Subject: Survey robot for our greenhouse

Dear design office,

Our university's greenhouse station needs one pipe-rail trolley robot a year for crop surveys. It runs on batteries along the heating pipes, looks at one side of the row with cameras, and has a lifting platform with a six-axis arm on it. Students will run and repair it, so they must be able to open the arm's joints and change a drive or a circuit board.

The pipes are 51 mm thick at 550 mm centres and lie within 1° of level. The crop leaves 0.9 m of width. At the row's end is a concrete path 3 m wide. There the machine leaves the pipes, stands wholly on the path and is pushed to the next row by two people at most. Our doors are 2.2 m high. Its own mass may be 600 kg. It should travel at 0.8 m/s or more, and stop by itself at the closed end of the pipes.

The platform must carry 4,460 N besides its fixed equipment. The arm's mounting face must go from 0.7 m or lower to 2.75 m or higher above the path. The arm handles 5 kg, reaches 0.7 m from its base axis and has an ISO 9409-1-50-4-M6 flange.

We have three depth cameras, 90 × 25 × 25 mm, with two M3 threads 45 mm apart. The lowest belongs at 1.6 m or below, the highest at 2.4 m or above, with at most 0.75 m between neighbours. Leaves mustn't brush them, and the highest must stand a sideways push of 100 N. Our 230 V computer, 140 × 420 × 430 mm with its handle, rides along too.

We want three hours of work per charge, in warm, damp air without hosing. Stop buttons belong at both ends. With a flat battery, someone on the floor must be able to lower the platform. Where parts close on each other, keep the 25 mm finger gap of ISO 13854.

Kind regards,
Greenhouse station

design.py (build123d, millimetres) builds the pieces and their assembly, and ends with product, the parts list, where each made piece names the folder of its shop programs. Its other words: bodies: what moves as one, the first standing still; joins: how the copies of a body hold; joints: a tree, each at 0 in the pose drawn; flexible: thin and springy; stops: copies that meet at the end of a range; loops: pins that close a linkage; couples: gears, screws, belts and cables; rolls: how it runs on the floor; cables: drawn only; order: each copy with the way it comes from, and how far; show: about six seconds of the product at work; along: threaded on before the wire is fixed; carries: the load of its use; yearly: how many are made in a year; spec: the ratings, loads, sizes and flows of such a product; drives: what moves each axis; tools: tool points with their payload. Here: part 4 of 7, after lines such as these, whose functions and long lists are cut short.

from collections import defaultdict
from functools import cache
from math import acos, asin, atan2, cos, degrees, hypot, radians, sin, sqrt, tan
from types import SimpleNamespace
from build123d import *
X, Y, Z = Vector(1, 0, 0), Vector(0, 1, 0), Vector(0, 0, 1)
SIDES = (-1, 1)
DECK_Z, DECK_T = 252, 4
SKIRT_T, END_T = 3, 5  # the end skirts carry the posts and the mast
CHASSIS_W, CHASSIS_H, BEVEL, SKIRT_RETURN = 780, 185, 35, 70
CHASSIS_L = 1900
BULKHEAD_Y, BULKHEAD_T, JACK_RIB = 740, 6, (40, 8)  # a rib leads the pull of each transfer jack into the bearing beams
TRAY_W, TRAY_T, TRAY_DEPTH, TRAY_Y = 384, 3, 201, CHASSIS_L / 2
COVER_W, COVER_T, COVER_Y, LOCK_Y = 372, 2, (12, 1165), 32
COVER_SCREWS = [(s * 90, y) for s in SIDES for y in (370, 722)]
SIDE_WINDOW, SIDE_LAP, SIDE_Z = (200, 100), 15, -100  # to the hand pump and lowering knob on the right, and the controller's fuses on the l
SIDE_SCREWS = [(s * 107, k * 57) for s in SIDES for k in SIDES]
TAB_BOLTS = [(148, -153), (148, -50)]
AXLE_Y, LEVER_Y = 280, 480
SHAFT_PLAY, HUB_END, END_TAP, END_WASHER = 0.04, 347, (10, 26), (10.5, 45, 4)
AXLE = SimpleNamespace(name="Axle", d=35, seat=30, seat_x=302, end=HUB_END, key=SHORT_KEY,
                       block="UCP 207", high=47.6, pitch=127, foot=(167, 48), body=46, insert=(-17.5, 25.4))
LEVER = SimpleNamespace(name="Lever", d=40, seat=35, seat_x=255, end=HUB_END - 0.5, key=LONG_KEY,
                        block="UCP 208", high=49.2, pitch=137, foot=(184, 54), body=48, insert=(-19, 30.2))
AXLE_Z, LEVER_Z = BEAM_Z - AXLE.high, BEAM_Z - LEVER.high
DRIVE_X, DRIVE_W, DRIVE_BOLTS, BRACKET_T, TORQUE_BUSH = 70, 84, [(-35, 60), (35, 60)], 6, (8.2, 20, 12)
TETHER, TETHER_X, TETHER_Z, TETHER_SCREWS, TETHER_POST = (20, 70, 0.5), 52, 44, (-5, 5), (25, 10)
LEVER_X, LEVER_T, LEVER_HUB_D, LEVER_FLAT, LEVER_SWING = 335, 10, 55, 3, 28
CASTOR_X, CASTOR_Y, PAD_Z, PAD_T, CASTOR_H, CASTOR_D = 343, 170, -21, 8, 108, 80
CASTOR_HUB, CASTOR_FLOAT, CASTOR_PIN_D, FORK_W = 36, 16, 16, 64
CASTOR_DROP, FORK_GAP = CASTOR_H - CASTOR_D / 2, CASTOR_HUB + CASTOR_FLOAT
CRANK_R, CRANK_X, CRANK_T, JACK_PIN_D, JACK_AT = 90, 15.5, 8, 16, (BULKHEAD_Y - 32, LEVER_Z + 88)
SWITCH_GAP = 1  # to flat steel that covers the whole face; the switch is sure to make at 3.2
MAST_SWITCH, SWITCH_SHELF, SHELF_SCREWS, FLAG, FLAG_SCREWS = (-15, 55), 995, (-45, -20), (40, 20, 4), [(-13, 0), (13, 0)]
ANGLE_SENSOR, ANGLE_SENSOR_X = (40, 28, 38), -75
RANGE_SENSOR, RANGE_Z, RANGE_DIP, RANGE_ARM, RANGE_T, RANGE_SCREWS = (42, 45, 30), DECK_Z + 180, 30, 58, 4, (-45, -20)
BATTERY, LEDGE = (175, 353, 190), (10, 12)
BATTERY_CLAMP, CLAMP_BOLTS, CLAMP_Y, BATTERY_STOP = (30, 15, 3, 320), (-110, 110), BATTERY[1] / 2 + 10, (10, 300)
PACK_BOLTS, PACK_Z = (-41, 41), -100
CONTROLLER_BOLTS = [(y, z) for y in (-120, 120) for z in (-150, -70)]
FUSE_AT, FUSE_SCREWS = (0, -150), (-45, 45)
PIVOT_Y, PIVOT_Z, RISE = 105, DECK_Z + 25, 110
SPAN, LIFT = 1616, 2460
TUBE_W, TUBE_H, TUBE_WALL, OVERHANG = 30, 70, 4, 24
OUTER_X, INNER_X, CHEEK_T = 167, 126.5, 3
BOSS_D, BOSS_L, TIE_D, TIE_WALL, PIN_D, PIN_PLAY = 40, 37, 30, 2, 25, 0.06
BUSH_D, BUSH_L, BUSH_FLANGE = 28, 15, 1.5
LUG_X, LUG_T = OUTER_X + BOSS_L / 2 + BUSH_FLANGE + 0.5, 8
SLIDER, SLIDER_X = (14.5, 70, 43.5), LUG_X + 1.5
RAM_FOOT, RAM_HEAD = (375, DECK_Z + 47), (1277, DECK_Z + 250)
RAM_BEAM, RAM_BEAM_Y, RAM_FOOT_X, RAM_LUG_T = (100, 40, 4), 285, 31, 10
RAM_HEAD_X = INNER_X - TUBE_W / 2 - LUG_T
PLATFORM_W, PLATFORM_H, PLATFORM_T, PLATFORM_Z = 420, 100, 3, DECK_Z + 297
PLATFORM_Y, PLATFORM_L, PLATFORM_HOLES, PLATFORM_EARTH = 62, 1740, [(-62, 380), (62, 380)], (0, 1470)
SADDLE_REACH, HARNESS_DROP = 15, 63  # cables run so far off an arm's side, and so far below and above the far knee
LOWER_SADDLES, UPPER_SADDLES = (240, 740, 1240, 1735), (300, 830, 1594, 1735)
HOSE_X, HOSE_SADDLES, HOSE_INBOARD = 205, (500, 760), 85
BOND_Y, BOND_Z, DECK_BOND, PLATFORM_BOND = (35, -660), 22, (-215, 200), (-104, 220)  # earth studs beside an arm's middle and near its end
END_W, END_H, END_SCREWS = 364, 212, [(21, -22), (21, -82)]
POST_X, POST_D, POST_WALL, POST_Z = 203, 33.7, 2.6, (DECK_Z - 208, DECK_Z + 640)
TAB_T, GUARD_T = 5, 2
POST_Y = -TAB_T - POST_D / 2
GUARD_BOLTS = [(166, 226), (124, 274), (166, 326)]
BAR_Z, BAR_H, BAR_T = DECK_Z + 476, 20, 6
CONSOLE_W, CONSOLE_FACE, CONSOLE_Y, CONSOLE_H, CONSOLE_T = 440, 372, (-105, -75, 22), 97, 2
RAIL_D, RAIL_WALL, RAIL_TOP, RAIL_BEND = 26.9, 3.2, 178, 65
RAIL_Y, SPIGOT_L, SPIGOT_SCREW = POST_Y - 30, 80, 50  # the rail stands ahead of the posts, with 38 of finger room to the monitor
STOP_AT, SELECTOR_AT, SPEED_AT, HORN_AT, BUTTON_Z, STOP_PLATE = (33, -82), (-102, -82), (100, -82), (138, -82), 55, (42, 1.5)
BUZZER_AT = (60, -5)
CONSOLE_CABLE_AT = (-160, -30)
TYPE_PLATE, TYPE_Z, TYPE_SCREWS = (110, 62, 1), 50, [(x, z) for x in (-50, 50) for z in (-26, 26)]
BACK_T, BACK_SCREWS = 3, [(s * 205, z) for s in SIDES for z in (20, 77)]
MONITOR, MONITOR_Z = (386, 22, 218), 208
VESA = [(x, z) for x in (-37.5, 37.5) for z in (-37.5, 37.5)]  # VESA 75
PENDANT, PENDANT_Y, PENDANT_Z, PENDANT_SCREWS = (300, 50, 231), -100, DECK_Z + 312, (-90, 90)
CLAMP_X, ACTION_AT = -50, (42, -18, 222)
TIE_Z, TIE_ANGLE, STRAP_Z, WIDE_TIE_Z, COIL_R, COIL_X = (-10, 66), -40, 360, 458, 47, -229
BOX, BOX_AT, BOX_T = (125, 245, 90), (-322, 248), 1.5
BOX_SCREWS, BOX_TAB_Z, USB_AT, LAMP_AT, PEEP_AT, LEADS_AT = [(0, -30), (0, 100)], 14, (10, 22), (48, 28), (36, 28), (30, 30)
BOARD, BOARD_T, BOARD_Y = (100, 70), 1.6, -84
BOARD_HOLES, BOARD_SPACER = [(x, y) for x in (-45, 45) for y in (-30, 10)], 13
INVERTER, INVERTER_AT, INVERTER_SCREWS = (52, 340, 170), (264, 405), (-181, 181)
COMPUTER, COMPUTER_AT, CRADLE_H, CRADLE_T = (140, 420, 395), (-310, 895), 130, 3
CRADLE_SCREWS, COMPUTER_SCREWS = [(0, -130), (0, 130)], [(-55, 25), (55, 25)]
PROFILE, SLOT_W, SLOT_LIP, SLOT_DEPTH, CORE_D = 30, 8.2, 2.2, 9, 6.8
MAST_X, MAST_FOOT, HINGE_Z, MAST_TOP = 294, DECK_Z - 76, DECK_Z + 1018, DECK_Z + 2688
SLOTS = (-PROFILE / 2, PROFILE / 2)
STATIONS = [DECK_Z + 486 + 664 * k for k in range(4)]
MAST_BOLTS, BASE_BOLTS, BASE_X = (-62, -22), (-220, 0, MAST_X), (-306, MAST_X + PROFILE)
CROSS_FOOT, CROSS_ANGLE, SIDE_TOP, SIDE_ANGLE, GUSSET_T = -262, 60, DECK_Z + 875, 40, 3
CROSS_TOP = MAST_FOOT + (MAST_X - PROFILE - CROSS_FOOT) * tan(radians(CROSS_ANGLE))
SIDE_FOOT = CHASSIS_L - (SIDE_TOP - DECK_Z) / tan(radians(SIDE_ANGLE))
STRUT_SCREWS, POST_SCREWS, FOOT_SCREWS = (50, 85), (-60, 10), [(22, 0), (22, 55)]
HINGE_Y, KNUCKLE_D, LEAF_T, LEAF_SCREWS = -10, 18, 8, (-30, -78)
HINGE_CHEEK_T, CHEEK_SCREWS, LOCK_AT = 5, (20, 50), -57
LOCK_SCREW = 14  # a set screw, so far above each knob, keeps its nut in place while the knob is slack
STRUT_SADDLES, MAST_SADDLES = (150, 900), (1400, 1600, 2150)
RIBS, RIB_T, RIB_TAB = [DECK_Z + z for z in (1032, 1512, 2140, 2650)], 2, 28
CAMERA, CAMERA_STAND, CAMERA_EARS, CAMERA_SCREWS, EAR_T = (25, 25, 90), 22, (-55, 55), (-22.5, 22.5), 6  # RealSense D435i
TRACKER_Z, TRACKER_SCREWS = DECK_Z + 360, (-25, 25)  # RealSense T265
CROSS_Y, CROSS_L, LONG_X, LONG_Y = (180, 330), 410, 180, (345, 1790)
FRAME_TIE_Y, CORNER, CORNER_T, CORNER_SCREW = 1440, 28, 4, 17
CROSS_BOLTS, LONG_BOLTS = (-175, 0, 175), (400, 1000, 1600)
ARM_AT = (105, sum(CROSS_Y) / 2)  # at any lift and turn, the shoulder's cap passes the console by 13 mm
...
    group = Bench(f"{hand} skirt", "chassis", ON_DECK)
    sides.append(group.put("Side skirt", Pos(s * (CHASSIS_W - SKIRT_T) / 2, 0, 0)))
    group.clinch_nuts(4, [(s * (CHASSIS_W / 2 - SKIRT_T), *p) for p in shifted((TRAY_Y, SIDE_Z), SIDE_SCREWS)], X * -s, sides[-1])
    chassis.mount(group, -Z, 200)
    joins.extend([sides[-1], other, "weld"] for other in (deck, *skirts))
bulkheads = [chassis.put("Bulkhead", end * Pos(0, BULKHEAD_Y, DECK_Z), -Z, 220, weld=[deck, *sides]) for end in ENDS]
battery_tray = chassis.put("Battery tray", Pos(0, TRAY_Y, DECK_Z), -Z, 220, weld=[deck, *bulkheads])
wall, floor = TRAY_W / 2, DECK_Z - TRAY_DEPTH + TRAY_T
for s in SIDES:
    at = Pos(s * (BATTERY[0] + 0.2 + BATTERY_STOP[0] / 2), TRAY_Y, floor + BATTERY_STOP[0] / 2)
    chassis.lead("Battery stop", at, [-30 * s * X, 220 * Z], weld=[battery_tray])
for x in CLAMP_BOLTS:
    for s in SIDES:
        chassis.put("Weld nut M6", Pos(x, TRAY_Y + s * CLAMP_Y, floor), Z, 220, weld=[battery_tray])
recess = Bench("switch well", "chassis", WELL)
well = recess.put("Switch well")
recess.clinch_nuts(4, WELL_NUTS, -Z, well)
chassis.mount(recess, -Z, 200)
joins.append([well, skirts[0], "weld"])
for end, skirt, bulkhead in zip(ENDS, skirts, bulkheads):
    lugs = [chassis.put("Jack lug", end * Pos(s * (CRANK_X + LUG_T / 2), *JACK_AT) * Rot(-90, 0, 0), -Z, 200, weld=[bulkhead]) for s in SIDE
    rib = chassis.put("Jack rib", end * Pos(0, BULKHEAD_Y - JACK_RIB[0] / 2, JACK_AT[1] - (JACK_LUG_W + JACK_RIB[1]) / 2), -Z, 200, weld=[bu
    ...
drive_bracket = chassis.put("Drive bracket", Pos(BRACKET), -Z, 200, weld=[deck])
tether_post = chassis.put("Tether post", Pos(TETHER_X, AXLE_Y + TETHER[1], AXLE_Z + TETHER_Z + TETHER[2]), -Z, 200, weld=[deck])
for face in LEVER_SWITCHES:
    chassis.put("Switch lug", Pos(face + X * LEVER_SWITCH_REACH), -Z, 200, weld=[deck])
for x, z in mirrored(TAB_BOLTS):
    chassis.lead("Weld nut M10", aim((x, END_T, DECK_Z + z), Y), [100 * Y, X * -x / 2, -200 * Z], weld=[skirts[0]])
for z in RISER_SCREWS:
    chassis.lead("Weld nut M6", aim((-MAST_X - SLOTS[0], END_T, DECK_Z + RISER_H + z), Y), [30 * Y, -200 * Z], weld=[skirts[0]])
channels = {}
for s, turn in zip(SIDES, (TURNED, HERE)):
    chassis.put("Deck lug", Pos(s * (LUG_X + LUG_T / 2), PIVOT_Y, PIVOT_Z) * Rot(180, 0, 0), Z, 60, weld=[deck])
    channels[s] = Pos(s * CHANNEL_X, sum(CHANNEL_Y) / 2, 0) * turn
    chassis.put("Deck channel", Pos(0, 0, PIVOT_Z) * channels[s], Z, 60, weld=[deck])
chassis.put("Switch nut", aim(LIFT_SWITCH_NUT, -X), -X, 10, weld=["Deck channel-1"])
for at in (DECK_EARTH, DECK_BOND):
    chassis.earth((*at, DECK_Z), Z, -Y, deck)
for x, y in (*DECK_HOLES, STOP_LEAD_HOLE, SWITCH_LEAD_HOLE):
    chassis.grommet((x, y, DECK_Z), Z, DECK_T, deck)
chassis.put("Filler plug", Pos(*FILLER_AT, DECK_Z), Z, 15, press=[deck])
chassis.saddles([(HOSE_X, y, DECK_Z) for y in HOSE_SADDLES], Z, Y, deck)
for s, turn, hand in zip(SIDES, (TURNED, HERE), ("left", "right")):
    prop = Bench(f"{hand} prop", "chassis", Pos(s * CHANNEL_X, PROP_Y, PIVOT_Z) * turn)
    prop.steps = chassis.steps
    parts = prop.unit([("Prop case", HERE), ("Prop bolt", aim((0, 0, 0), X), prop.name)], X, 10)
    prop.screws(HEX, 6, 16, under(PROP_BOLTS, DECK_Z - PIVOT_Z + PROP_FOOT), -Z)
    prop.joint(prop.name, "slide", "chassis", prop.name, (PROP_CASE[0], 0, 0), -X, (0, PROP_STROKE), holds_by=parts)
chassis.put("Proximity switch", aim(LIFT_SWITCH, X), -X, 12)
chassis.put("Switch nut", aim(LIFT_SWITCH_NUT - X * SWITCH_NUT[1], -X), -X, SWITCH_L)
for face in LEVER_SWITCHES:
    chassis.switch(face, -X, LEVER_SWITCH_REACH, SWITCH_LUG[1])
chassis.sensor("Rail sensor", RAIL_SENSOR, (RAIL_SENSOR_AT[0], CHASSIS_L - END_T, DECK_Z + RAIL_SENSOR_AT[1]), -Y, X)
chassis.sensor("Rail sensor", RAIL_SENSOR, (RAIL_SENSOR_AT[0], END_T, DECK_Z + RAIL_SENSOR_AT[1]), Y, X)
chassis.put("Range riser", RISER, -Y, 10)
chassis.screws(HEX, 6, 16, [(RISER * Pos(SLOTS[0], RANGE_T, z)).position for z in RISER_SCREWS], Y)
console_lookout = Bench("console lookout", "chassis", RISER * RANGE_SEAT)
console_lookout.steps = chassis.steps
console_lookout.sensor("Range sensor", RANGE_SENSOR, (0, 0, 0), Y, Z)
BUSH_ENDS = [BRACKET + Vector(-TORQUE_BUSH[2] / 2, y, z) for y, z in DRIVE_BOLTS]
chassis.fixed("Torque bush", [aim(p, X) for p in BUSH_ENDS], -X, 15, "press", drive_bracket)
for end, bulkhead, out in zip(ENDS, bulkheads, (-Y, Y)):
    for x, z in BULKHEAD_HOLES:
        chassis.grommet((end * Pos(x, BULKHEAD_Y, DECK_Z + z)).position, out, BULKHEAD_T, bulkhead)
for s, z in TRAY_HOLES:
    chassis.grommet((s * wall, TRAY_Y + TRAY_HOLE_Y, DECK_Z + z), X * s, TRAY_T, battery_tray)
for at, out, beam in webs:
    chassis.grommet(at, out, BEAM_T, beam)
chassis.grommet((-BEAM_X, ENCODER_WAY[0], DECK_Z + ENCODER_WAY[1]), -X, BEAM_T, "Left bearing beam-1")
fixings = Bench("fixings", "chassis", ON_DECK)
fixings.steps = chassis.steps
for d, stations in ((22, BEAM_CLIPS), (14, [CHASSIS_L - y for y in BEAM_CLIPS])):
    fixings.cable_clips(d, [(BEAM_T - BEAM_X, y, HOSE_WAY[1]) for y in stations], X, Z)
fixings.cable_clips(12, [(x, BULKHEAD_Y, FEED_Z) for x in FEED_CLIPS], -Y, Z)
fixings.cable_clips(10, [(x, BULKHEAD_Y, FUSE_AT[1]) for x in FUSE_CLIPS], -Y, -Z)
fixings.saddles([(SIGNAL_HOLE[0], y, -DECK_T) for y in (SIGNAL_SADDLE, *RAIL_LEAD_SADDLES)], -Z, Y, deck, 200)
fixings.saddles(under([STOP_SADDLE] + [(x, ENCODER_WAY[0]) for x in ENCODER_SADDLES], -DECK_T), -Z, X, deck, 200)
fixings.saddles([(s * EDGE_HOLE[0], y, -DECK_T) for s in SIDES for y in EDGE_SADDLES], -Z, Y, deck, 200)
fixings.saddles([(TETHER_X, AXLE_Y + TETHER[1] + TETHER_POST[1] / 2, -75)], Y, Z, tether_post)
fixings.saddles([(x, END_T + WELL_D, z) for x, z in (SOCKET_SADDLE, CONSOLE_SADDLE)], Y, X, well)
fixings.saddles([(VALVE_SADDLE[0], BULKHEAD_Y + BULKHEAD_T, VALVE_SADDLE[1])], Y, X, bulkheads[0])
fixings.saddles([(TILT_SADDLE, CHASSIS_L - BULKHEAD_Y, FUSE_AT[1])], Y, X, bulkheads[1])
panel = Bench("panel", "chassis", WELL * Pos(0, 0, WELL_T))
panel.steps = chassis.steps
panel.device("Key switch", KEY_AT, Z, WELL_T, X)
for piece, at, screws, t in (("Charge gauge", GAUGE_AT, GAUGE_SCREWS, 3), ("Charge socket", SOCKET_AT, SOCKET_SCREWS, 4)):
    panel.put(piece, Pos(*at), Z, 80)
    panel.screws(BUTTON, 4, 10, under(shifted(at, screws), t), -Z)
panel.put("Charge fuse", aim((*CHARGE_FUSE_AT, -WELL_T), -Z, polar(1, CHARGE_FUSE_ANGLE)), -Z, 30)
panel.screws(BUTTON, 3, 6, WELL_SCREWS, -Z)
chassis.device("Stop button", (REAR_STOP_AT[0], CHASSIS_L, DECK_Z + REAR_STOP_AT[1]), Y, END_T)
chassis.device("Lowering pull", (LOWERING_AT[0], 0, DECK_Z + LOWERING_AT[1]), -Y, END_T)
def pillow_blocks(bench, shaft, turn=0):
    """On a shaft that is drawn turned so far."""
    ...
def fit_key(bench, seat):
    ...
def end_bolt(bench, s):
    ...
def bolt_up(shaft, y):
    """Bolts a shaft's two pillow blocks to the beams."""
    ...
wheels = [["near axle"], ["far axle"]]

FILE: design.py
for k, (end, name) in enumerate(zip(ENDS, ("near", "far"))):
    # Transfer lever: its wheels stand across the row, and a small cylinder pulls them down
    lever = Bench(f"{name} lever", f"{name} lever", end * Pos(0, LEVER_Y, LEVER_Z) * Rot(LEVER_SWING, 0, 0))
    shaft = lever.put("Lever shaft", aim((0, 0, 0), X, Z))
    *end_seats, middle_seat = keyseats(LEVER, 0)
    fit_key(lever, middle_seat)
    for s in SIDES:
        lever.put("Lever crank", Pos(s * (CRANK_X + CRANK_T / 2), 0, 0) * Rot(-LEVER_SWING / 2, 0, 0), X * s, 350, weld=[shaft])
    pillow_blocks(lever, LEVER, LEVER_SWING)
    for s, hand, seat in zip(SIDES, ("left", "right"), end_seats):
        fit_key(lever, seat)
        leg = Bench(f"{name} {hand} leg", lever.body, lever.frame)
        hub = leg.put("Lever hub", aim((0, 0, 0), X * s, Z))
        arm = leg.put("Lever arm", Pos(s * LEVER_X, 0, 0), X * s, 30, weld=[hub])
        pad = Pos(s * CASTOR_X, CASTOR_Y, PAD_Z)
        plate = leg.put("Castor pad", pad, -Z, 20, weld=[arm])
        # A leg bears 50 MPa as its wheel slides, and would bear 145 if the wheel stuck and its tyre dragged
        middle = pad.position - Z * CASTOR_DROP
        fork = [leg.put("Fork leg", aim(middle + Y * side * (FORK_GAP + LUG_T) / 2, Z, Y), -Z, 20, weld=[plate]) for side in SIDES]
        wheel, centre = f"{name} {hand} transfer wheel", middle - Y * CASTOR_FLOAT / 2
        castor = leg.put("Castor wheel", aim(centre, Y), -Z, 70, wheel)
        leg.pin("Castor pin", middle, FORK_GRIP, FORK_GRIP + 5, Y, clip="Circlip 16")
        leg.joint(wheel, "turn-slide", lever.body, wheel, centre, Y, (0, CASTOR_FLOAT), holds_by="load")
        stops += [{"joint": f"{wheel}.slide", "at": at, "between": [castor, stop]} for at, stop in zip((0, CASTOR_FLOAT), fork)]
        lever.mount(leg, X * s, HUB_END - LEVER.seat_x + 15)
        end_bolt(lever, s)
    jack = Bench(f"{name} jack", f"{name} jack barrel", end)
    jack.steps = chassis.steps
    foot, eye, ports = Vector(0, *JACK_AT), Vector(0, *crank_pin(-LEVER_SWING / 2)), -X if k else X
    parts = jack.unit([("Jack barrel", aim(foot, eye - foot, ports)), ("Jack rod", aim(eye, eye - foot, X), f"{name} jack rod")])
    jack.path([-30 * Y, -200 * Z])
    jack.pin("Jack pin", foot, JACK_GRIP, JACK_GRIP + 5, X, "chassis", "Circlip 16", [-40 * Y, -200 * Z], 20)
    chassis.mount(lever, -Z, 220)
    bolt_up(LEVER, lever.frame.position.Y)
    jack.pin("Jack pin", eye, JACK_GRIP, JACK_GRIP + 5, X, lever.body, "Circlip 16", [-40 * Y, -200 * Z])
    lever.joint(f"{name} transfer", "hinge", "chassis", lever.body, (0, 0, 0), -X, (0, LEVER_SWING))
    jack.joint(f"{name} jack swing", "hinge", "chassis", jack.body, foot, X, (-5, 5))
    jack.joint(f"{name} jack", "slide", jack.body, f"{name} jack rod", eye, (foot - eye).normalized(), (0, JACK_L - JACK_SHORT))
    jack.loop(f"{name} jack rod", lever.body, eye)
    # It pulls on its ring of 9.4 cm2; with the rated load aboard, 10900 N are asked of it
    drives.append({"joint": f"{name} jack", "by": parts, "rated": 15000, "peak": 16900, "speed": 30, "brake": True})

    # Rail axle: the near one turns the encoder, the far one is driven
    axle = Bench(f"{name} axle", f"{name} axle", Pos(0, (end * Pos(0, AXLE_Y, 0)).position.Y, AXLE_Z))
    on_axle = aim((DRIVE_X, 0, 0), X, Z)
    shaft = axle.put(("Idle axle", "Drive axle")[k], aim((0, 0, 0), X, Z))
    *end_seats, middle_seat = keyseats(AXLE, DRIVE_X)
    if k:
        fit_key(axle, middle_seat)
        gearmotor = axle.unit([("Gearmotor", Pos(DRIVE_X, 0, 0), "chassis"), ("Gearmotor hub", on_axle)], X, 340)
    else:
        axle.unit([("Wheel encoder", Pos(DRIVE_X, 0, 0), "chassis"), ("Encoder hub", on_axle)], X, 340)
        axle.put("Encoder tether", Pos(TETHER_X, 0, TETHER_Z), Z, 10, "chassis")
        axle.screws(CAP, 4, 8, [(TETHER_X + x, 0, TETHER_Z + TETHER[2]) for x in TETHER_SCREWS], -Z, "chassis")
    axle.set_screw(on_axle, AXLE.d, (COLLAR_SCREW, HUB_SCREW)[k])
    pillow_blocks(axle, AXLE)
    for s, seat in zip(SIDES, end_seats):
        fit_key(axle, seat)
        wheels[k].append(axle.put("Rail roller", aim((0, 0, 0), X * s, Z), X * s, 160))
        end_bolt(axle, s)
    chassis.mount(axle, -Z, 260)
    bolt_up(AXLE, axle.frame.position.Y)
    if k:
        chassis.screws(HEX, 8, 25, chassis.washers(8, BUSH_ENDS, -X), X)
    else:
        chassis.screws(CAP, 4, 8, [(TETHER_X + x, AXLE_Y + TETHER[1], AXLE_Z + TETHER_Z) for x in TETHER_SCREWS], Z)
    axle.joint(axle.body, "hinge", "chassis", axle.body, (0, 0, 0), -X)
# 370 W at 3000 rpm through 24:1 gives 23 N m at the axle, and 59 m/min on the rails
drives.append({"joint": "far axle", "by": gearmotor, "rated": 23, "peak": 56, "speed": 750, "brake": True})

chassis.put("Power pack", Pos(wall, TRAY_Y, DECK_Z + PACK_Z), -Z, 200)
chassis.screws(HEX, 10, 16, [(wall - TRAY_T, TRAY_Y + y, DECK_Z + PACK_Z) for y in PACK_BOLTS], X, clear=40)
chassis.put("Trolley controller", Pos(-wall, TRAY_Y, DECK_Z), -Z, 200)
chassis.screws(HEX, 6, 12, [(TRAY_T - wall, TRAY_Y + y, DECK_Z + z) for y, z in CONTROLLER_BOLTS], -X, clear=40)
for end, piece, out in zip(ENDS, ("Main fuse", "Tilt switch"), (-Y, Y)):
    at = (end * Pos(FUSE_AT[0], BULKHEAD_Y, DECK_Z + FUSE_AT[1])).position
    chassis.put(piece, aim(at, out, X), -Z, 100)
    chassis.screws(BUTTON, 5, 12, [at + X * x + out * 6 for x in FUSE_SCREWS], -out)
for s, turn in zip(SIDES, (HERE, TURNED)):
    chassis.put("Battery", Pos(s * BATTERY[0] / 2, TRAY_Y, floor) * turn, Z, 220)
for s, turn in zip(SIDES, (TURNED, HERE)):
    chassis.put("Battery clamp", Pos(0, TRAY_Y + s * (CLAMP_Y + 10), floor + LEDGE[1] + 3) * turn, Z, 220)
    chassis.screws(CAP, 6, 16, [(x, TRAY_Y + s * CLAMP_Y, floor + LEDGE[1] + 3) for x in CLAMP_BOLTS], -Z)
chassis.put("Service cover", ON_DECK, Z, 60)
chassis.screws(BUTTON, 5, 10, under(COVER_SCREWS, DECK_Z + COVER_T), -Z)
chassis.put("Cover lock", Pos(0, LOCK_Y, DECK_Z + COVER_T), Z, 15)
for s in SIDES:
    chassis.put("Side cover", aim((s * CHASSIS_W / 2, TRAY_Y, DECK_Z + SIDE_Z), X * s, Y), X * s, 10)
    chassis.screws(BUTTON, 4, 8, [(s * (CHASSIS_W / 2 + COVER_T), *p) for p in shifted((TRAY_Y, DECK_Z + SIDE_Z), SIDE_SCREWS)], X * -s)
main = Bench("robot", "chassis")
main.mount(chassis)

# Scissor frames. Outer ones rise away from the console, inner ones toward it
MIDDLE_Y, FAR_Y = PIVOT_Y + SPAN / 2, PIVOT_Y + SPAN


def scissor_frame(name, stage, outer):
    frame = Bench(name, name, Pos(0, MIDDLE_Y, PIVOT_Z + (stage + 0.5) * RISE))
    x, up = (OUTER_X, 1) if outer else (INNER_X, -1)
    free_end = (1 if stage else -1) * up  # the end that bears on the deck or the platform
    arms, bosses, seats = {}, {}, []
    for s in SIDES:
        arms[s] = frame.put("Mitred scissor arm" if stage and not outer else "Scissor arm", Pos(s * x, 0, 0), *([Z, 80] if s > 0 else []))
    for s in SIDES:
        boss = frame.put("Pivot boss", aim((s * x, 0, 0), X), X * s, 45, weld=[arms[s]])
        seats += [(Vector(s * x + k * BOSS_L / 2, 0, 0), X * k, boss) for k in SIDES]
        for end in SIDES:
            at = Vector(s * x, end * SPAN / 2, end * up * RISE / 2)
            if outer and not stage and end > 0:
                knee = frame.put("Knee block", aim(at, X, Y), Z, 30, weld=[arms[s]])
                seats += [(at + X * k * BOSS_L / 2, X * k, knee) for k in SIDES]
            elif outer:
                bosses[s, end] = frame.put("Pivot boss", aim(at, X), Z * end * up, 30)
                seats += [(at + X * k * BOSS_L / 2, X * k, bosses[s, end]) for k in ([s] if end == free_end else SIDES)]
            elif s < 0:
                half = (OUTER_X if end == free_end else INNER_X) + BOSS_L / 2
                at = Vector(0, at.Y, at.Z)
                bosses[-1, end] = bosses[1, end] = frame.put("Long cross tube" if end == free_end else "Short cross tube", aim(at, X), Z * end * up, 30)
                seats += [(at + X * k * half, X * k, bosses[s, end]) for k in SIDES]
        if s < 0 and outer:
            tie = frame.put("Tie tube", aim((0, free_end * SPAN / 2, free_end * up * RISE / 2), X), X, 20, weld=[bosses[s, free_end]])
    if outer:
        joins.append([tie, bosses[1, free_end], "weld"])
    for (s, end), boss in bosses.items():
        for k in SIDES:
            at = Vector(s * x + k * (TUBE_W + CHEEK_T) / 2, end * SPAN / 2, end * up * RISE / 2)
            frame.put("Pivot cheek", aim(at, Z * end * up, X * -up), Z * -end * up, 90, weld=[arms[s], boss])
    # The bushes insulate, so each frame has an earth stud on its left arm, and those that meet the deck and the platform have two
    frame.earth((-x - up * TUBE_W / 2, up * BOND_Y[0], BOND_Z), X * -up, Y * up, arms[-1])
    if free_end < 0:
        frame.earth((-x - up * TUBE_W / 2, BOND_Y[1], BOND_Z), X * -up, -Y, arms[-1])
    for s in SIDES:
        for end in SIDES if outer else [1]:
            frame.put("Arm plug", aim((s * x, end * (SPAN / 2 + OVERHANG), 0), Y * end, X), Y * end, 15, press=[arms[s]])
    return frame, list(arms.values()), seats


def bushed(frame, seats):
    for at, out, seat in seats:
        frame.put("Pivot bush", aim(at, out), out, BUSH_L + 4, press=[seat])
    return frame


def in_frame(frame, x, y, z):
    return Pos(Vector(x, y, z) - frame.frame.position)


lower_outer, arms, seats = scissor_frame("lower outer frame", 0, True)
beam = lower_outer.put("Ram beam", in_frame(lower_outer, 0, RAM_BEAM_Y, PIVOT_Z), -Z, 30, weld=arms)
for s in SIDES:
    lower_outer.put("Ram foot lug", in_frame(lower_outer, s * (RAM_FOOT_X + RAM_LUG_T / 2), *RAM_FOOT), Z, 80, weld=[beam])
    at = in_frame(lower_outer, s * (OUTER_X + TUBE_W / 2), RAM_BEAM_Y, PIVOT_Z).position
    lower_outer.put("Beam plug", aim(at, X * s, Y), X * s, 15, press=[beam])
bushed(lower_outer, seats)
KNEE_Z = PIVOT_Z + RISE
for s, arm in zip(SIDES, arms):
    lower_outer.saddles([in_frame(lower_outer, s * (OUTER_X + TUBE_W / 2), y, KNEE_Z - HARNESS_DROP).position for y in LOWER_SADDLES], X * s, Y, arm)
lower_outer.saddles([in_frame(lower_outer, HOSE_INBOARD, RAM_BEAM_Y, PIVOT_Z + RAM_BEAM[1] / 2).position], Z, Y, beam)
lower_outer.sensor("Lift angle sensor", ANGLE_SENSOR, in_frame(lower_outer, ANGLE_SENSOR_X, RAM_BEAM_Y, PIVOT_Z + RAM_BEAM[1] / 2).position, Z, Y)
lower_inner, arms, seats = scissor_frame("lower inner frame", 0, False)
lower_inner.put("Frame end plate", Pos(0, -SPAN / 2 - OVERHANG, 0), -Y, 20, weld=arms)
bushed(lower_inner, seats)
upper_inner, arms, seats = scissor_frame("upper inner frame", 1, False)
for s, arm in zip(SIDES, arms):
    upper_inner.put("Ram head lug", in_frame(upper_inner, s * (RAM_HEAD_X + LUG_T / 2), *RAM_HEAD), Z, 100, weld=[arm])
bushed(upper_inner, seats)
for s, arm in zip(SIDES, arms):
    upper_inner.saddles([in_frame(upper_inner, s * (INNER_X - TUBE_W / 2), y, KNEE_Z + HARNESS_DROP).position for y in UPPER_SADDLES], X * -s, Y, arm)
upper_outer = bushed(*scissor_frame("upper outer frame", 1, True)[::2])

stack = Bench("scissor stack", lower_outer.body)
OUTSIDE, INSIDE = OUTER_X + BOSS_L / 2 + BUSH_FLANGE, INNER_X - BOSS_L / 2 - BUSH_FLANGE
CENTRE_GRIP, END_PIN = (OUTSIDE - INSIDE) / 2, SLIDER_X + SLIDER[0] - 0.5
foot, eye = Vector(0, *RAM_FOOT), Vector(0, *RAM_HEAD)
stack.mount(lower_outer)
cylinder = Bench("lift cylinder", "ram barrel")
ram = cylinder.unit([("Lift cylinder barrel", aim(foot, eye - foot, X)), ("Lift cylinder rod", aim(eye, eye - foot, X), "ram rod")])
for at, lug, part, body in zip((foot, eye), (RAM_FOOT_X, RAM_HEAD_X), ram, ("ram barrel", "ram rod")):
    for s in SIDES:
        cylinder.put("Pivot bush", aim(at + X * s * eye_face(lug), X * s), X * s, BUSH_L + 4, body, press=[part])
stack.mount(cylinder, Z, 120)
stack.kept_pin("Ram foot pin", foot, RAM_FOOT_X + RAM_LUG_T)
stack.mount(lower_inner, path=[[0, 70, 0], [0, 0, 300]])
stack.mount(upper_inner, Z, 200)
stack.kept_pin("Ram head pin", eye, RAM_HEAD_X + LUG_T, upper_inner.body)
stack.mount(upper_outer, path=[[0, 70, 0], [0, 0, 250]])
for stage, frame in enumerate((lower_outer, upper_outer)):
    for s in SIDES:
        stack.pin("Centre pin", (s * (OUTSIDE + INSIDE) / 2, MIDDLE_Y, PIVOT_Z + (stage + 0.5) * RISE), CENTRE_GRIP, CENTRE_GRIP + 5, X * s, frame.body)
    stack.pin("Knee pin", (0, (FAR_Y, PIVOT_Y)[stage], PIVOT_Z + RISE), OUTSIDE, OUTSIDE + 5, body=frame.body)
sliders = []
for z, frame, guide, level in ((PIVOT_Z, lower_inner, "chassis", "lower"), (TOP_PIVOT_Z, upper_outer, "platform", "upper")):
    stack.pin("Slider pin", (0, FAR_Y, z), OUTSIDE, END_PIN, body=frame.body)
    for s, hand in zip(SIDES, ("left", "right")):
        sliders.append((f"{level} {hand} slider", guide, frame.body, (s * SLIDER_X, FAR_Y, z)))
        stack.put("Slider", aim((s * SLIDER_X, FAR_Y, z), X * s, Y), X * s, 20, sliders[-1][0])
main.mount(stack, path=[[0, 90, 0], [0, 0, 100]])
main.pin("End pin", (0, PIVOT_Y, PIVOT_Z), LUG_X + LUG_T, END_PIN)

platform = Bench("platform", "platform")
tread = platform.put("Platform", Pos(0, PLATFORM_Y, PLATFORM_Z))
for s in SIDES:
    platform.put("Platform lug", Pos(s * (LUG_X + LUG_T / 2), PIVOT_Y, TOP_PIVOT_Z), -Z, 90, weld=[tread])
    platform.put("Platform channel", Pos(0, 0, TOP_PIVOT_Z) * channels[s], -Z, 90, weld=[tread])
platform.earth((*PLATFORM_EARTH, PLATFORM_Z), Z, Y, tread)
platform.earth((*PLATFORM_BOND, PLATFORM_Z - PLATFORM_T), -Z, -Y, tread)
for x, y in PLATFORM_HOLES:
    platform.grommet((x, y, PLATFORM_Z), Z, PLATFORM_T, tread)
FRAME_Z = PLATFORM_Z + 2 * PROFILE
USB_HUB_AT = Vector(PROFILE / 2 - LONG_X, USB_HUB_Y, FRAME_Z - PROFILE / 2)
FRAME_TIE_L = 2 * LONG_X - PROFILE
TIE_CORNERS = {s: Vector(s * FRAME_TIE_L / 2, FRAME_TIE_Y - PROFILE / 2, FRAME_Z - PROFILE / 2) for s in SIDES}
for y in CROSS_Y:
    member = Bench(f"cross member at {y}", "platform")
    member.put("Cross member", aim((-CROSS_L / 2, y, FRAME_Z - PROFILE), X, Z))
    member.slot_nuts([(x, y, PLATFORM_Z) for x in CROSS_BOLTS], -Z, X, CROSS_L)
    member.slot_nuts([(x, y, FRAME_Z) for x, at in shifted(ARM_AT, ADAPTER_SCREWS) if at == y], Z, X, CROSS_L)
    platform.mount(member, Z, 20)
for s in SIDES:
    member, length = Bench(f"long member at {s * LONG_X}", "platform"), LONG_Y[1] - LONG_Y[0]
    member.put("Long member", aim((s * LONG_X, LONG_Y[0], FRAME_Z - PROFILE), Y, Z))
    member.slot_nuts([(s * LONG_X, y, PLATFORM_Z) for y in LONG_BOLTS], -Z, Y, length)
    on_top = [CABINET_Y + y for y in CABINET_FEET] + [ROUTER_Y + y for y in ROUTER_SCREWS if s < 0]
    member.slot_nuts([(s * LONG_X, y, FRAME_Z) for y in on_top], Z, Y, length)
    member.slot_nuts([USB_HUB_AT + Y * y for y in USB_HUB_SCREWS if s < 0] + [TIE_CORNERS[s] - Y * CORNER_SCREW], X * -s, Y, length)
    platform.mount(member, Z, 80)
platform.screws(BUTTON, 6, 10, under(FRAME_BOLTS, PLATFORM_Z - PLATFORM_T), Z)
member = Bench("frame tie", "platform")
member.put("Frame tie", aim(TIE_CORNERS[-1] + Y * PROFILE / 2, X, Z))
member.slot_nuts([TIE_CORNERS[s] - X * s * CORNER_SCREW for s in SIDES], -Y, X, FRAME_TIE_L)
platform.mount(member, Z, 40)
for s, at in TIE_CORNERS.items():
    platform.put("Corner bracket", aim(at, Z * s, X * -s), Z, 40)
    platform.screws(BUTTON, 6, 10, [at + Vector(-s * CORNER_SCREW, -CORNER_T, 0)], Y, clear=CORNER)
    platform.screws(BUTTON, 6, 10, [at + Vector(-s * CORNER_T, -CORNER_SCREW, 0)], X * s, clear=CORNER)
main.mount(platform, path=[[0, -90, 0], [0, 0, 150]])
main.body = "platform"
main.pin("End pin", (0, PIVOT_Y, TOP_PIVOT_Z), LUG_X + LUG_T, END_PIN)
for s, end in zip(SIDES, (Pos(0, PLATFORM_Y, PLATFORM_Z), Pos(0, PLATFORM_Y + PLATFORM_L, PLATFORM_Z) * TURNED)):
    closing = Bench(f"end plate at {end.position.Y:.0f}", "platform", end)
    plate = closing.put("End plate")
    for k in SIDES:
        closing.clinch_nuts(6, [(k * (PLATFORM_W / 2 - 2 * PLATFORM_T), y, z) for y, z in END_SCREWS], X * -k, plate)
    main.mount(closing, Y * s, 40)
    for k in SIDES:
        main.screws(BUTTON, 6, 10, [(k * PLATFORM_W / 2, end.position.Y - s * y, PLATFORM_Z + z) for y, z in END_SCREWS], X * -k)

SWING = 2 * LIFT_ANGLE
main.joint("lift", "hinge", "chassis", lower_outer.body, (0, PIVOT_Y, PIVOT_Z), X, (0, LIFT_ANGLE))
main.joint("lower cross", "hinge", lower_outer.body, lower_inner.body, (0, MIDDLE_Y, PIVOT_Z + RISE / 2), -X, (0, SWING))
main.joint("far knee", "hinge", lower_outer.body, upper_inner.body, (0, FAR_Y, PIVOT_Z + RISE), -X, (0, SWING))
main.joint("near knee", "hinge", lower_inner.body, upper_outer.body, (0, PIVOT_Y, PIVOT_Z + RISE), X, (0, SWING))
main.joint("platform pivot", "hinge", upper_inner.body, "platform", (0, PIVOT_Y, TOP_PIVOT_Z), X, (0, LIFT_ANGLE))
SLIDE = SPAN - sqrt(ARM_L ** 2 - (RISE + LIFT / 2) ** 2)
for slider, guide, frame, at in sliders:
    main.joint(slider, "slide", guide, slider, at, -Y, (0, SLIDE))
    main.loop(frame, slider, at)
main.joint("ram swing", "hinge", lower_outer.body, "ram barrel", foot, X, (0, 12))
main.joint("ram", "slide", "ram barrel", "ram rod", eye, (eye - foot).normalized(), (0, RAM_STROKE))
main.loop(upper_inner.body, upper_outer.body, (0, MIDDLE_Y, PIVOT_Z + 1.5 * RISE))
main.loop("ram rod", upper_inner.body, eye)
# Bore 63 at 160 bar, relief at 180 bar. 455 kg ask 45 kN at the start and 17 kN at the top; 2.2 litres raise the platform in 17 s,
# and it sinks by its own weight through the lowering valve, which the controller throttles toward the bottom
drives.append({"joint": "ram", "by": ram, "rated": 49800, "peak": 56000, "speed": 43, "brake": True})

main.put("Arm adapter", Pos(*ARM_AT, FRAME_Z), Z, 20)
main.screws(CAP, 6, 16, under(shifted(ARM_AT, ADAPTER_SCREWS), FRAME_Z + ADAPTER[2] - 7), -Z)
main.unit([("Arm controller", Pos(0, CABINET_Y, FRAME_Z)), ("Arm controller handle", Pos(0, CABINET_Y, FRAME_Z + CABINET[2]))], Z, 40)
main.screws(BUTTON, 6, 10, [(s * LONG_X, CABINET_Y + y, FRAME_Z + 3) for s in SIDES for y in CABINET_FEET], -Z)
main.put("Router", Pos(-LONG_X, ROUTER_Y, FRAME_Z), Z, 40)
main.screws(BUTTON, 6, 10, [(-LONG_X, ROUTER_Y + y, FRAME_Z + 3) for y in ROUTER_SCREWS], -Z)
main.put("USB hub", aim(USB_HUB_AT, X, Z), X, 20)
main.screws(BUTTON, 6, 10, [USB_HUB_AT + Vector(3, y, 0) for y in USB_HUB_SCREWS], -X)

# The arm: each joint's drive is built as a cartridge and goes into its housing from the output end
ARM_Z = FRAME_Z + ADAPTER[2]
J1 = aim((*ARM_AT, ARM_Z + FOOT_H), Z, -X)
J2 = aim((J1 * branch_place(LARGE, SHOULDER_BRANCH)).position, -X, Y)
J3 = aim(J2.position + Y * UPPER_ARM, -X, -Y)
J4 = aim(J3.position + Vector(ELBOW_DEPTH - SMALL.axis, FOREARM, 0), X, -Y)
J5 = aim(J4.position - Vector(WRIST_2_BRANCH, 0, SMALL.axis), Z, X)
J6 = aim(J5.position - Vector(0, SMALL.axis, WRIST_3_BRANCH), Y, Z)
LINKS = ["platform", "shoulder", "upper arm", "forearm", "wrist 1", "wrist 2", "tool flange"]
# name, size, place, the body of its housing, the body of its output
AXES = [("base", LARGE, J1, 1, 0), ("shoulder", LARGE, J2, 2, 1), ("elbow", LARGE, J3, 2, 3), ("wrist 1", SMALL, J4, 3, 4), ("wrist 2", SMALL, J5, 4, 5), ("wrist 3", SMALL, J6, 5, 6)]
# The place of the socket that takes each joint's output flange
RECEIVERS = [J1 * TURNED, J1 * branch_place(LARGE, SHOULDER_BRANCH), J3 * TURNED, J5 * branch_place(SMALL, WRIST_2_BRANCH), J6 * branch_place(SMALL, WRIST_3_BRANCH), J6]
# The gears' limits for mean torque, and the controller's for peak torque; the motors give 160 and 35 N m through them.
# Stretched level with 5 kg, the arm asks 105 N m of the shoulder. The brakes slip at 202 and 40 N m, where the gears bear 284 and 54 for a moment
TORQUES = {"Large": (108, 150), "Small": (11, 28)}


def fit_joint(link, k):
    """Builds joint k into its housing, which is in the group link."""
    name, size, frame, housed, output = AXES[k]
    kind, case, out, spinning = size.name, LINKS[housed], LINKS[output], f"{name} rotor"
    wall, end = size.rear
    rotor = Bench(f"{name} rotor set", spinning, frame)
    shaft = rotor.put(f"{kind} rotor shaft")
    magnets = rotor.put(f"{kind} motor rotor", HERE, Z, 60, glue=[shaft])
    outer_rings = []
    for z, way in ((front_bearing_z(size), -Z), (wall, Z)):
        inner, outer = rotor.unit([(f"{kind} bearing inner ring", Pos(0, 0, z)), (f"{kind} bearing outer ring", Pos(0, 0, z), case)], way, 40)
        joins.append([inner, shaft, "press"])
        outer_rings.append(outer)
    drive = Bench(f"{name} drive", case, frame)
    sleeve = drive.put(f"{kind} motor sleeve")
    stator = drive.put(f"{kind} motor stator", HERE, -Z, 90, glue=[sleeve])
    drive.put(f"{kind} wave washer", Pos(0, 0, wall + size.bearing[2]), -Z, 100)
    drive.mount(rotor, -Z, 110)
    drive.put(f"{kind} bearing plate", HERE, -Z, 50, press=outer_rings[:1])
    _, spline, wave = drive.unit([(f"{kind} gear case", HERE), (f"{kind} flexspline", HERE, out), (f"{kind} wave generator", HERE, spinning)], -Z, 50)
    joins.extend([[wave, shaft, "press"], [outer_rings[1], sleeve, "glue"]])  # the rear bearing is bonded while the wave washer preloads it
    clutch = drive.put(f"{kind} slip ring", Pos(0, 0, end + 2), Z, 15, spinning, press=[shaft])
    drive.put(f"{kind} brake star", Pos(0, 0, end + 2) * Rot(0, 0, COIL_ANGLE + 30), Z, 15, spinning, press=[clutch])
    drive.put(f"{kind} motor encoder ring", Pos(0, 0, end + 2 + size.star[1]), Z, 15, spinning, glue=[shaft])
    drive.put(f"{kind} motor read head", Pos(0, 0, end) * Rot(0, 0, HEAD_ANGLE), Z, 15, glue=[sleeve])
    coil, braking = Pos(0, 0, end) * Rot(0, 0, COIL_ANGLE), f"{name} brake"
    solenoid = drive.unit([(f"{kind} brake solenoid", coil), (f"{kind} brake pin", coil, braking)], Z, 15)
    drive.screws(CAP, 2, 6, [p + Z for p in coil_screws(size)], -Z)
    unit = Bench(name, case, frame)
    unit.steps = link.steps
    unit.mount(drive, -Z, 115)
    unit.screws(CAP, size.bolt, {4: 20, 3: 14}[size.bolt], circle_of(size, size.bolts, size.flange_z[0] + size.bolt + 0.5), Z)
    hub = Bench(f"{name} output", out, RECEIVERS[k])
    disc = hub.put(f"{kind} output flange")
    hub.put(f"{kind} wire tube", HERE, Z, 20, glue=[disc])
    unit.mount(hub, -Z, 135)
    unit.screws(CAP, size.out_bolt, {5: 16, 4: 12}[size.out_bolt], circle_of(size, size.out_bolts, -size.web), Z, out)
    spacers = lambda length, z: unit.step([unit.copy(f"Spacer M3x{length}", Pos(polar(size.posts, a, z))) for a in POST_ANGLES], Z, 40)
    spacers(SPACER_L[0], end)
    unit.put(f"{kind} joint board", Pos(0, 0, board_z(size) + BOARD_T) * Rot(180, 0, 0), Z, 40)
    spacers(SPACER_L[1], board_z(size) + BOARD_T)
    guide, at = Bench(f"{name} wire guide", case, frame), Pos(0, 0, guide_z(size))
    guide.put(f"{kind} wire guide", at)
    collar = at * Rot(0, 0, HEAD_ANGLE - 180)
    guide.unit([(f"{kind} output read head", at), (f"{kind} output encoder ring", collar, out)], -Z, 15)
    guide.screws(CAP, 2, 5, encoder_screws(size, guide_z(size) + GUIDE_T), -Z)
    unit.mount(guide, Z, 25)
    spacers(SPACER_L[1], guide_z(size) + GUIDE_T)
    unit.set_screw(collar, 2 * size.wire[0], GUIDE_T + COLLAR_H - 2.5, 3, out)
    on, moves = sorted((housed, output))
    unit.joint(name, "hinge", LINKS[on], LINKS[moves], (0, 0, 0), Z, (-360, 360))
    unit.joint(spinning, "hinge", case, spinning, (0, 0, wall), Z)
    unit.joint(braking, "slide", case, braking, polar(size.star[0] + 2, COIL_ANGLE, end + 2 + size.star[1] / 2), polar(-1, COIL_ANGLE), (0, size.stroke))
    drives.append({"joint": braking, "by": solenoid, "rated": 1, "peak": 3, "speed": 100})
    couples.append({"follows": spinning, "drive": name, "ratio": RATIO * (1 if housed > output else -1), "between": [wave, spline], "unit": True})
    drives.append({"joint": name, "by": [stator, magnets], "rated": TORQUES[kind][0], "peak": TORQUES[kind][1], "speed": 180, "brake": True})


def close_joint(link, k):
    """Screws joint k's output flange into the piece that receives it, and stretches the seal band over the screws."""
    name, size, _, _, output = AXES[k]
    seam = Bench(name, LINKS[output], RECEIVERS[k])
    seam.steps = link.steps
    for spot, out in radial_screws(size):
        seam.screws(SUNK, size.radial, {4: 12, 3: 8}[size.radial], [spot], -out, clear=40)
    seam.step([seam.copy(f"{size.name} seal band", HERE)], in_place="opened")  # a closed band, stretched into its seat

def bond(link, piece, at, way, tube, dowel, out):
    """Glues a housing on a tube, and dowels it at a point of its neck's skin that looks out so."""
    housing = link.put(piece, at, way, 40, glue=[tube])
    link.put("Dowel 4x8", at * aim(Vector(dowel) - out * 0.2, -out), -Plane(at * aim(dowel, -out)).z_dir, 12, press=[housing])
    return housing


def neck_dowel(size):
    return (size.neck_end - DOWEL_BACK, 0, size.axis - size.neck), -Z


foot_frame = Pos(*ARM_AT, ARM_Z)
for at in FOOT_DOWELS:
    main.put("Dowel 8x20", foot_frame * Pos(at - Z * 13), Z, 20, press=["Arm adapter-1"])
main.put("Arm foot", foot_frame, Z, 20)
main.screws(CAP, 8, 25, [foot_frame.position + p + Z * FOOT_T for p in FOOT_BOLTS], -Z)
main.put("Cable gland", foot_frame * aim((LARGE.branch - 1.5, 0, FOOT_GLAND_Z), X), X, 12)

shoulder = Bench("shoulder link", "shoulder")
housings = [shoulder.put("Shoulder housing", J1)]
fit_joint(shoulder, 0)
main.mount(shoulder, Z, 30)
close_joint(main, 0)

upper = Bench("upper arm link", "upper arm")
tube = upper.put("Upper arm tube", aim((J2 * Pos(UPPER_ARM / 2, 0, LARGE.axis)).position, Y, X))
housings += [bond(upper, "Upper arm housing", frame, way, tube, *neck_dowel(LARGE)) for frame, way in ((J2, -Y), (J3, Y))]
for k in (1, 2):
    fit_joint(upper, k)
UPPER_X, FORE_X = J2.position.X - LARGE.axis, J3.position.X + ELBOW_DEPTH
upper.strap("Upper arm strap", aim((UPPER_X, ARM_STRAPS[0], J2.position.Z), Y, Z), tube)
main.mount(upper, -X, 30)
close_joint(main, 1)

fore = Bench("forearm link", "forearm")
tube = fore.put("Forearm tube", aim(J3.position + Vector(ELBOW_DEPTH, ELBOW_NECK + FOREARM_TUBE_L / 2, 0), Y, -X))
bond(fore, "Elbow", RECEIVERS[2], -Y, tube, ELBOW_DOWEL, Z)
housings.append(bond(fore, "Wrist 1 housing", J4, Y, tube, *neck_dowel(SMALL)))
fit_joint(fore, 3)
fore.strap("Forearm strap", aim((FORE_X, ARM_STRAPS[1], J2.position.Z), Y, Z), tube)
main.mount(fore, X, 30)
close_joint(main, 2)

for k, piece, way in ((4, "Wrist 2 housing", -X), (5, "Wrist 3 housing", -Z)):
    wrist = Bench(f"{LINKS[k]} link", LINKS[k])
    housings.append(wrist.put(piece, AXES[k][2]))
    fit_joint(wrist, k)
    main.mount(wrist, way, 20)
    close_joint(main, k - 1)

tool_end = Bench("tool end", "tool flange", J6)
tool_end.put("Tool housing")
tool_end.put("Force sensor", Pos(0, 0, SENSOR_Z), -Z, 20)
tool_end.screws(SUNK, 4, 8, [p + Z * WEB_Z for p in SENSOR_MOUNTS], -Z, clear=25)
tool_end.put("Tool flange", HERE, -Z, 10)
tool_end.screws(CAP, 4, 10, [p + Z * (SENSOR_SINK[1] - TOOL_L) for p in SENSOR_BOLTS], Z, clear=6)
tool_end.put("Tool board", Pos(0, 0, TOOL_BOARD_Z), Z, 30)
tool_end.screws(BUTTON, 3, 6, under(TOOL_BOARD_SCREWS, TOOL_BOARD_Z + BOARD_T), -Z, clear=20)
tool_end.put("Tool connector", aim((SMALL.branch, 0, -TOOL_PLUG_Z), X), X, 10)
tool = Bench("tool", "tool flange", J6)
tool.steps = main.steps
tool.mount(tool_end, -Z, 20)
close_joint(tool, 5)
# The joints are plugged up from above, with all links joined, and then capped
for (name, size, frame, housed, _), housing in zip(AXES, housings):
    lid = Bench(name, LINKS[housed], frame)
    lid.steps = main.steps
    lid.put(f"{size.name} cap gasket", aim((0, 0, size.rim), rim_plane(size).z_dir, X.rotate(Axis.Y, -RIM_TILT)), Z, 45, glue=[housing])
    lid.put(f"{size.name} joint cap", HERE, Z, 45)
    lid.screws(CAP, 3, 10, [polar(size.posts, a, cap_z(size) + 4) for a in POST_ANGLES], -Z, clear=25)
lidar = Bench("lidar set", "tool flange", J6 * aim((0, 0, -TOOL_L), -Z, Y))
lidar.put("Lidar bracket")
camera = Pos(0, LIDAR_Y, LIDAR_STAND)
lidar.unit([("Lidar camera", camera), ("Lidar window", camera)], Z, 10)
lidar.screws(CAP, 3, 8, [(x, LIDAR_Y, LIDAR_STAND - 5) for x in LIDAR_SCREWS], Z)
tool.mount(lidar, -Z, 15)
tool.screws(CAP, 6, 16, tool.washers(6, [p - Z * (TOOL_L + 6) for p in TOOL_BOLTS], -Z), Z)
TOOL_POINT = tool.point(0, 0, -TOOL_L)

# Equipment on the deck
main.body = "chassis"
box = Bench("interface box", "chassis", Pos(*BOX_AT, DECK_Z))
base = box.put("Interface base")
feet = shifted((0, BOARD_Y), BOARD_HOLES)
for x, y in feet:
    box.put("Board spacer", Pos(x, y, 0), -Z, 20, press=[base])
for s in SIDES:
    box.clinch_nuts(3, [(s * (BOX[0] / 2 - BOX_T - 2), y, BOX_TAB_Z) for _, y in BOX_SCREWS], X * -s, base)
box.put("Interface board", Pos(0, BOARD_Y, 2 + BOARD_SPACER), Z, 20)
box.screws(BUTTON, 3, 6, under(feet, 2 + BOARD_SPACER + BOARD_T), -Z)
main.mount(box, Z, 30)
box.steps = main.steps
box.screws(BUTTON, 4, 8, under(BOX_SCREWS, 2), -Z)
cover = Bench("interface lid", "chassis", box.frame)
lid = cover.put("Interface lid", Pos(0, 0, BOX[2]) * Rot(0, 180, 0))
cover.put("Pilot lamp", aim((LAMP_AT[0], -BOX[1] / 2, LAMP_AT[1]), -Y), -Y, 15)
cover.lead("Lamp nut", aim((LAMP_AT[0], BOX_T - BOX[1] / 2, LAMP_AT[1]), Y), [15 * Y, -60 * Z])
cover.put("Lid grommet", aim((LEADS_AT[0], BOX[1] / 2 - BOX_T, LEADS_AT[1]), Y), Y, 8, snap=[lid])
box.mount(cover, Z, 100)
for s in SIDES:
    box.screws(BUTTON, 3, 5, [(s * BOX[0] / 2, y, BOX_TAB_Z) for _, y in BOX_SCREWS], X * -s)
main.put("Inverter", Pos(*INVERTER_AT, DECK_Z), X, 80)
main.screws(BUTTON, 5, 12, under(shifted(INVERTER_AT, [(0, y) for y in INVERTER_SCREWS]), DECK_Z + 3), -Z)
main.put("Computer cradle", Pos(*COMPUTER_AT, DECK_Z), -X, 180)
main.screws(BUTTON, 6, 12, under(shifted(COMPUTER_AT, CRADLE_SCREWS), DECK_Z + CRADLE_T), -Z)
main.put("Computer", Pos(*COMPUTER_AT, DECK_Z), Z, 430)
for s in SIDES:
    main.screws(BUTTON, 5, 10, [(COMPUTER_AT[0] + x, COMPUTER_AT[1] + s * (COMPUTER[1] / 2 + CRADLE_T), DECK_Z + z) for x, z in COMPUTER_SCREWS], Y * -s)

# Posts and console
stand = Bench("console stand", "chassis")
bar = stand.put("Pendant bar", Pos(0, POST_Y, BAR_Z))
posts = [stand.put("Console post", Pos(s * POST_X, POST_Y, 0), X * s, 20, weld=[bar]) for s in SIDES]
for post, turn in zip(posts, (TURNED, HERE)):
    for piece in ("Lower post tab", "Upper post tab"):
        stand.put(piece, Pos(0, -TAB_T / 2, DECK_Z) * turn, Y, 20, weld=[post])
for s, post in zip(SIDES, posts):
    stand.put("Post plug", aim((s * POST_X, POST_Y, POST_Z[0]), -Z), -Z, 20, press=[post])
for z in TIE_Z:
    stand.strap("Cable tie", Pos(-POST_X, POST_Y, DECK_Z + z) * Rot(0, 0, TIE_ANGLE), posts[0])
for piece, z in (("Post strap", STRAP_Z), ("Wide cable tie", WIDE_TIE_Z)):
    stand.strap(piece, Pos(-POST_X, POST_Y, DECK_Z + z) * TURNED, posts[0])
stand.put("Guard plate", ON_DECK, Y, 20)
points = [Vector(s * x, -TAB_T, DECK_Z + z) for s in SIDES for x, z in GUARD_BOLTS]
stand.screws(HEX, 6, 16, stand.washers(6, points, -Y), Y)
stand.nuts(6, [p + Y * (TAB_T + GUARD_T) for p in points], Y)
at = Pos(0, PENDANT_Y, PENDANT_Z)
stand.unit([("Pendant", at), ("Pendant screen", at), *[("Pendant bumper", at * place) for place in BUMPER_PLACES], ("Pendant stop collar", at * aim(PENDANT_STOP, -Y)),
            ("Pendant stop button", at * aim(PENDANT_STOP, -Y)), ("Pendant power button", at * aim(PENDANT_POWER, -Y))], -Y, 30)
stand.screws(BUTTON, 5, 16, [(x, POST_Y + BAR_T / 2, BAR_Z) for x in PENDANT_SCREWS], -Y)
main.mount(stand, -Y, 40)
points = [Vector(s * x, -TAB_T, DECK_Z + z) for s in SIDES for x, z in TAB_BOLTS]
main.screws(CAP, 10, 20, main.washers(10, points, -Y), Y)

console = Bench("console", "chassis", Pos(0, 0, POST_Z[1]))
shell = console.put("Console shell")
console.clinch_nuts(3, [(x, CONSOLE_Y[0] + CONSOLE_T, TYPE_Z + z) for x, z in TYPE_SCREWS], Y, shell)
console.clinch_nuts(4, [(x, CONSOLE_Y[2] - CONSOLE_T, z) for x, z in BACK_SCREWS], -Y, shell)
top = console.put("Console top", Pos(0, 0, CONSOLE_H - CONSOLE_T), Z, 10, weld=[shell])
spigots = [console.put("Console spigot", Pos(s * POST_X, POST_Y, 0), -Z, 100, weld=[top]) for s in SIDES]
bottom = console.put("Console floor", HERE, -Z, SPIGOT_L + 10, weld=[shell, *spigots])
grab_rail = console.put("Grab rail", Pos(0, RAIL_Y, 0), Z, 110, weld=[top, bottom])
console.put("Stop plate", Pos(*STOP_AT, CONSOLE_H), Z, 10)
CONTROLS = [("Lift selector", SELECTOR_AT, 0), ("Stop button", STOP_AT, STOP_PLATE[1]), ("Speed knob", SPEED_AT, 0), ("Horn button", HORN_AT, 0)]
for piece, at, raised in CONTROLS:
    console.device(piece, (*at, CONSOLE_H + raised), Z, CONSOLE_T + raised, X)
console.device("Buzzer", (*BUZZER_AT, 0), -Z, CONSOLE_T, X)
for s in SIDES:
    at, out = console_button(s)
    console.put("Side button", aim(at, out), out, 15)
    console.lead("Button nut", aim(at - out * CONSOLE_T, -out), [-14 * out, -30 * s * X, 130 * Y])
console.put("Cable gland", aim((*CONSOLE_CABLE_AT, 0), -Z), -Z, 12)
console.put("Gland nut", Pos(*CONSOLE_CABLE_AT, CONSOLE_T), Z, 12)
console.put("Type plate", Pos(0, CONSOLE_Y[0], TYPE_Z), -Y, 10)
console.screws(BUTTON, 3, 5, [(x, CONSOLE_Y[0] - TYPE_PLATE[2], TYPE_Z + z) for x, z in TYPE_SCREWS], Y)
console.put("Console back", Pos(0, CONSOLE_Y[2], 0), Y, 10)
console.screws(BUTTON, 4, 8, [(x, CONSOLE_Y[2] + BACK_T, z) for x, z in BACK_SCREWS], -Y)
at = Pos(0, CONSOLE_Y[2], MONITOR_Z)
screen = console.unit([(piece, at) for piece in ("Monitor", "Monitor screen", "Monitor chin")], Z, 200)[1]
console.screws(BUTTON, 4, 10, [(x, CONSOLE_Y[2] + BACK_T, MONITOR_Z + z) for x, z in VESA], -Y)
console.put("Notice sheet", at, Z, 220, glue=[screen])  # taped on at its corners
at = Pos(CLAMP_X, RAIL_Y, RAIL_TOP)
stalk = console.unit([("Camera stalk", at), ("Action camera", at * Pos(*ACTION_AT))], Z, 100)[0]
joins.append([stalk, grab_rail, "clamp"])
console.put("Phone holder", Pos(-POST_X, RAIL_Y, CONSOLE_H), -Y, 80, clamp=[grab_rail])
main.mount(console, Z, 100)
main.screws(BUTTON, 5, 30, [(s * POST_X, POST_Y + POST_D / 2, POST_Z[1] - SPIGOT_SCREW) for s in SIDES], -Y)

# Lower mast with its struts
MAST = Pos(MAST_X, CHASSIS_L, 0)
HALF = PROFILE / 2
lower = Bench("lower mast", "chassis", MAST)
post_l = HINGE_Z - MAST_FOOT
lower_post = lower.put("Lower mast", Pos(0, HALF, MAST_FOOT))
cross_top, cross_foot = Vector(-PROFILE, 0, CROSS_TOP), Vector(CROSS_FOOT - MAST_X, 0, MAST_FOOT)
side_top, side_foot = Vector(PROFILE, 0, SIDE_TOP), Vector(PROFILE, SIDE_FOOT - CHASSIS_L, DECK_Z)
across = lambda at, points, y=0: [at + Vector(u, y, v) for u, v in points]
beside = lambda at, points, x=0: [at + Vector(x, u, v) for u, v in points]
on_left = lambda zs, x=0: [Vector(-PROFILE - x, HALF, z) for z in zs]
leaf_points = [Vector(x, 0, HINGE_Z + z) for x in SLOTS for z in LEAF_SCREWS]
tracker_points = [Vector(x, PROFILE, TRACKER_Z - 26) for x in SLOTS]
lower.slot_nuts([(x - MAST_X, 0, DECK_Z + z) for x, z in MAST_FIXINGS] + across(cross_top, TOP_GUSSET_SCREWS) + leaf_points, -Y, Z, post_l)
shelf = Vector(MAST_SWITCH[0], PROFILE, DECK_Z + SWITCH_SHELF)
range_points = [Vector(SLOTS[0], PROFILE, RANGE_Z + z) for z in RANGE_SCREWS]
lower.slot_nuts(across(cross_top, TOP_GUSSET_SCREWS, PROFILE) + range_points + tracker_points + [shelf + Z * z for z in SHELF_SCREWS], Y, Z, post_l)
lower.slot_nuts(on_left([STATIONS[0] + z for z in CAMERA_EARS]), -X, Z, post_l)
lower.slot_nuts(beside(side_top, TOP_GUSSET_SCREWS), X, Z, post_l)
for s in SIDES:
    at = Vector(s * PROFILE, HALF, HINGE_Z + LOCK_AT)
    lower.slot_nuts([at], X * s, Z, 80, "Locking slot nut")
    lower.put("Set screw M6x8", aim(at + Vector(s * (8 - SLOT_DEPTH), 0, LOCK_SCREW), X * s), X * s, 12)
lower.put("Switch bracket", Pos(shelf), Y, 10)
lower.screws(BUTTON, 6, 10, [shelf + Vector(0, GUSSET_T, z) for z in SHELF_SCREWS], -Y)
MAST_SWITCH_Z = RIBS[0] - FLAG[2] - SWITCH_GAP
lower.switch((*MAST_SWITCH, MAST_SWITCH_Z), Z, MAST_SWITCH_Z - shelf.Z, GUSSET_T)
lower.put("Range bracket", Pos(0, PROFILE, RANGE_Z), Y, 10)
lower.screws(BUTTON, 6, 12, [p + Y * RANGE_T for p in range_points], -Y)
lookout = Bench("lookout", "chassis", MAST * Pos(0, PROFILE, RANGE_Z) * RANGE_SEAT)
lookout.steps = lower.steps
lookout.sensor("Range sensor", RANGE_SENSOR, (0, 0, 0), Y, Z)
base = Bench("base beam", "chassis", MAST)
base.put("Base beam", aim((BASE_X[0] - MAST_X, HALF, MAST_FOOT - HALF), X, Y))
base.slot_nuts([(x - MAST_X, 0, DECK_Z + z) for x, z in BASE_FIXINGS], -Y, X, BASE_X[1] - BASE_X[0])
base.slot_nuts(across(cross_foot, FOOT_GUSSET_SCREWS, PROFILE), Y, X, BASE_X[1] - BASE_X[0])
lower.mount(base, -Z, 20)
strut, run = Bench("cross strut", "chassis", MAST), (cross_top - cross_foot).normalized()
cross_strut = strut.put("Cross strut", aim(cross_foot + Y * HALF, run, Y.cross(run)))
STRUT_TIES = [cross_top - run * s for s in STRUT_SADDLES]
strut.saddles(STRUT_TIES, -Y, run, cross_strut)
strut.slot_nuts(across(cross_top, strut_points(CROSS_ANGLE, -1)), -Y, run, 130)
strut.slot_nuts(across(cross_foot, strut_points(CROSS_ANGLE, 1), PROFILE) + across(cross_top, strut_points(CROSS_ANGLE, -1), PROFILE), Y, run, CROSS_STRUT_L)
lower.mount(strut, -Y, 40)
for y, way in ((0, -Y), (PROFILE, Y)):
    lower.put("Cross gusset", aim(cross_top + Y * (y + GUSSET_T if y else 0), -Y, X), way, 10)
    lower.screws(BUTTON, 6, 10, across(cross_top + way * GUSSET_T, TOP_GUSSET_SCREWS + strut_points(CROSS_ANGLE, -1), y), -way)
lower.put("Foot gusset", aim(cross_foot + Y * (PROFILE + GUSSET_T), -Y, X), Y, 10)
lower.screws(BUTTON, 6, 10, across(cross_foot, FOOT_GUSSET_SCREWS + strut_points(CROSS_ANGLE, 1), PROFILE + GUSSET_T), -Y)
lower.put("Hinge leaf", Pos(0, 0, HINGE_Z), -Y, 10)
lower.screws(SUNK, 6, 16, [p - Y * LEAF_T for p in leaf_points], Y)
tracker = Bench("tracker", "chassis", MAST * Pos(0, PROFILE, TRACKER_Z))
tracker.put("Tracker bracket")
tracker.put("Tracking camera", Pos(0, 10, 0), Y, 10)
tracker.screws(CAP, 3, 8, [(x, 5, 0) for x in TRACKER_SCREWS], Y)
lower.mount(tracker, Y, 10)
lower.screws(BUTTON, 6, 16, lower.washers(6, [p + Y * EAR_T for p in tracker_points], Y), -Y)
lower.put("Camera bracket", Pos(on_left(STATIONS)[0]), -X, 10)
lower.screws(BUTTON, 6, 16, lower.washers(6, on_left([STATIONS[0] + z for z in CAMERA_EARS], EAR_T), -X), X)
main.mount(lower, Y, 60)
main.screws(HEX, 6, 12, [(x, CHASSIS_L - END_T, DECK_Z + z) for x, z in MAST_FIXINGS + BASE_FIXINGS], Y, clear=10)
strut, run = Bench("side strut", "chassis", MAST), (side_top - side_foot).normalized()
strut.put("Side strut", aim(side_foot - X * HALF, run, -X.cross(run)))
strut.slot_nuts(beside(side_foot, strut_points(SIDE_ANGLE, 1)) + beside(side_top, strut_points(SIDE_ANGLE, -1)), X, run, SIDE_STRUT_L)
main.mount(strut, X, 80)
lower.steps = main.steps
lower.put("Side gusset", aim(side_top, X, Y), X, 10)

lower.screws(BUTTON, 6, 10, beside(side_top, TOP_GUSSET_SCREWS + strut_points(SIDE_ANGLE, -1), GUSSET_T), -X)
lower.put("Strut shoe", Pos(side_foot), X, 70)
lower.screws(BUTTON, 6, 10, beside(side_foot, strut_points(SIDE_ANGLE, 1), GUSSET_T), -X)
lower.screws(HEX, 6, 12, [side_foot + Vector(x, y, GUSSET_T) for x, y in FOOT_SCREWS], -Z)

# Upper mast with cameras and leaf shield
mast = Bench("upper mast", "mast", MAST)
mast_l = MAST_TOP - HINGE_Z
upper_post = mast.put("Upper mast", Pos(0, HALF, HINGE_Z))
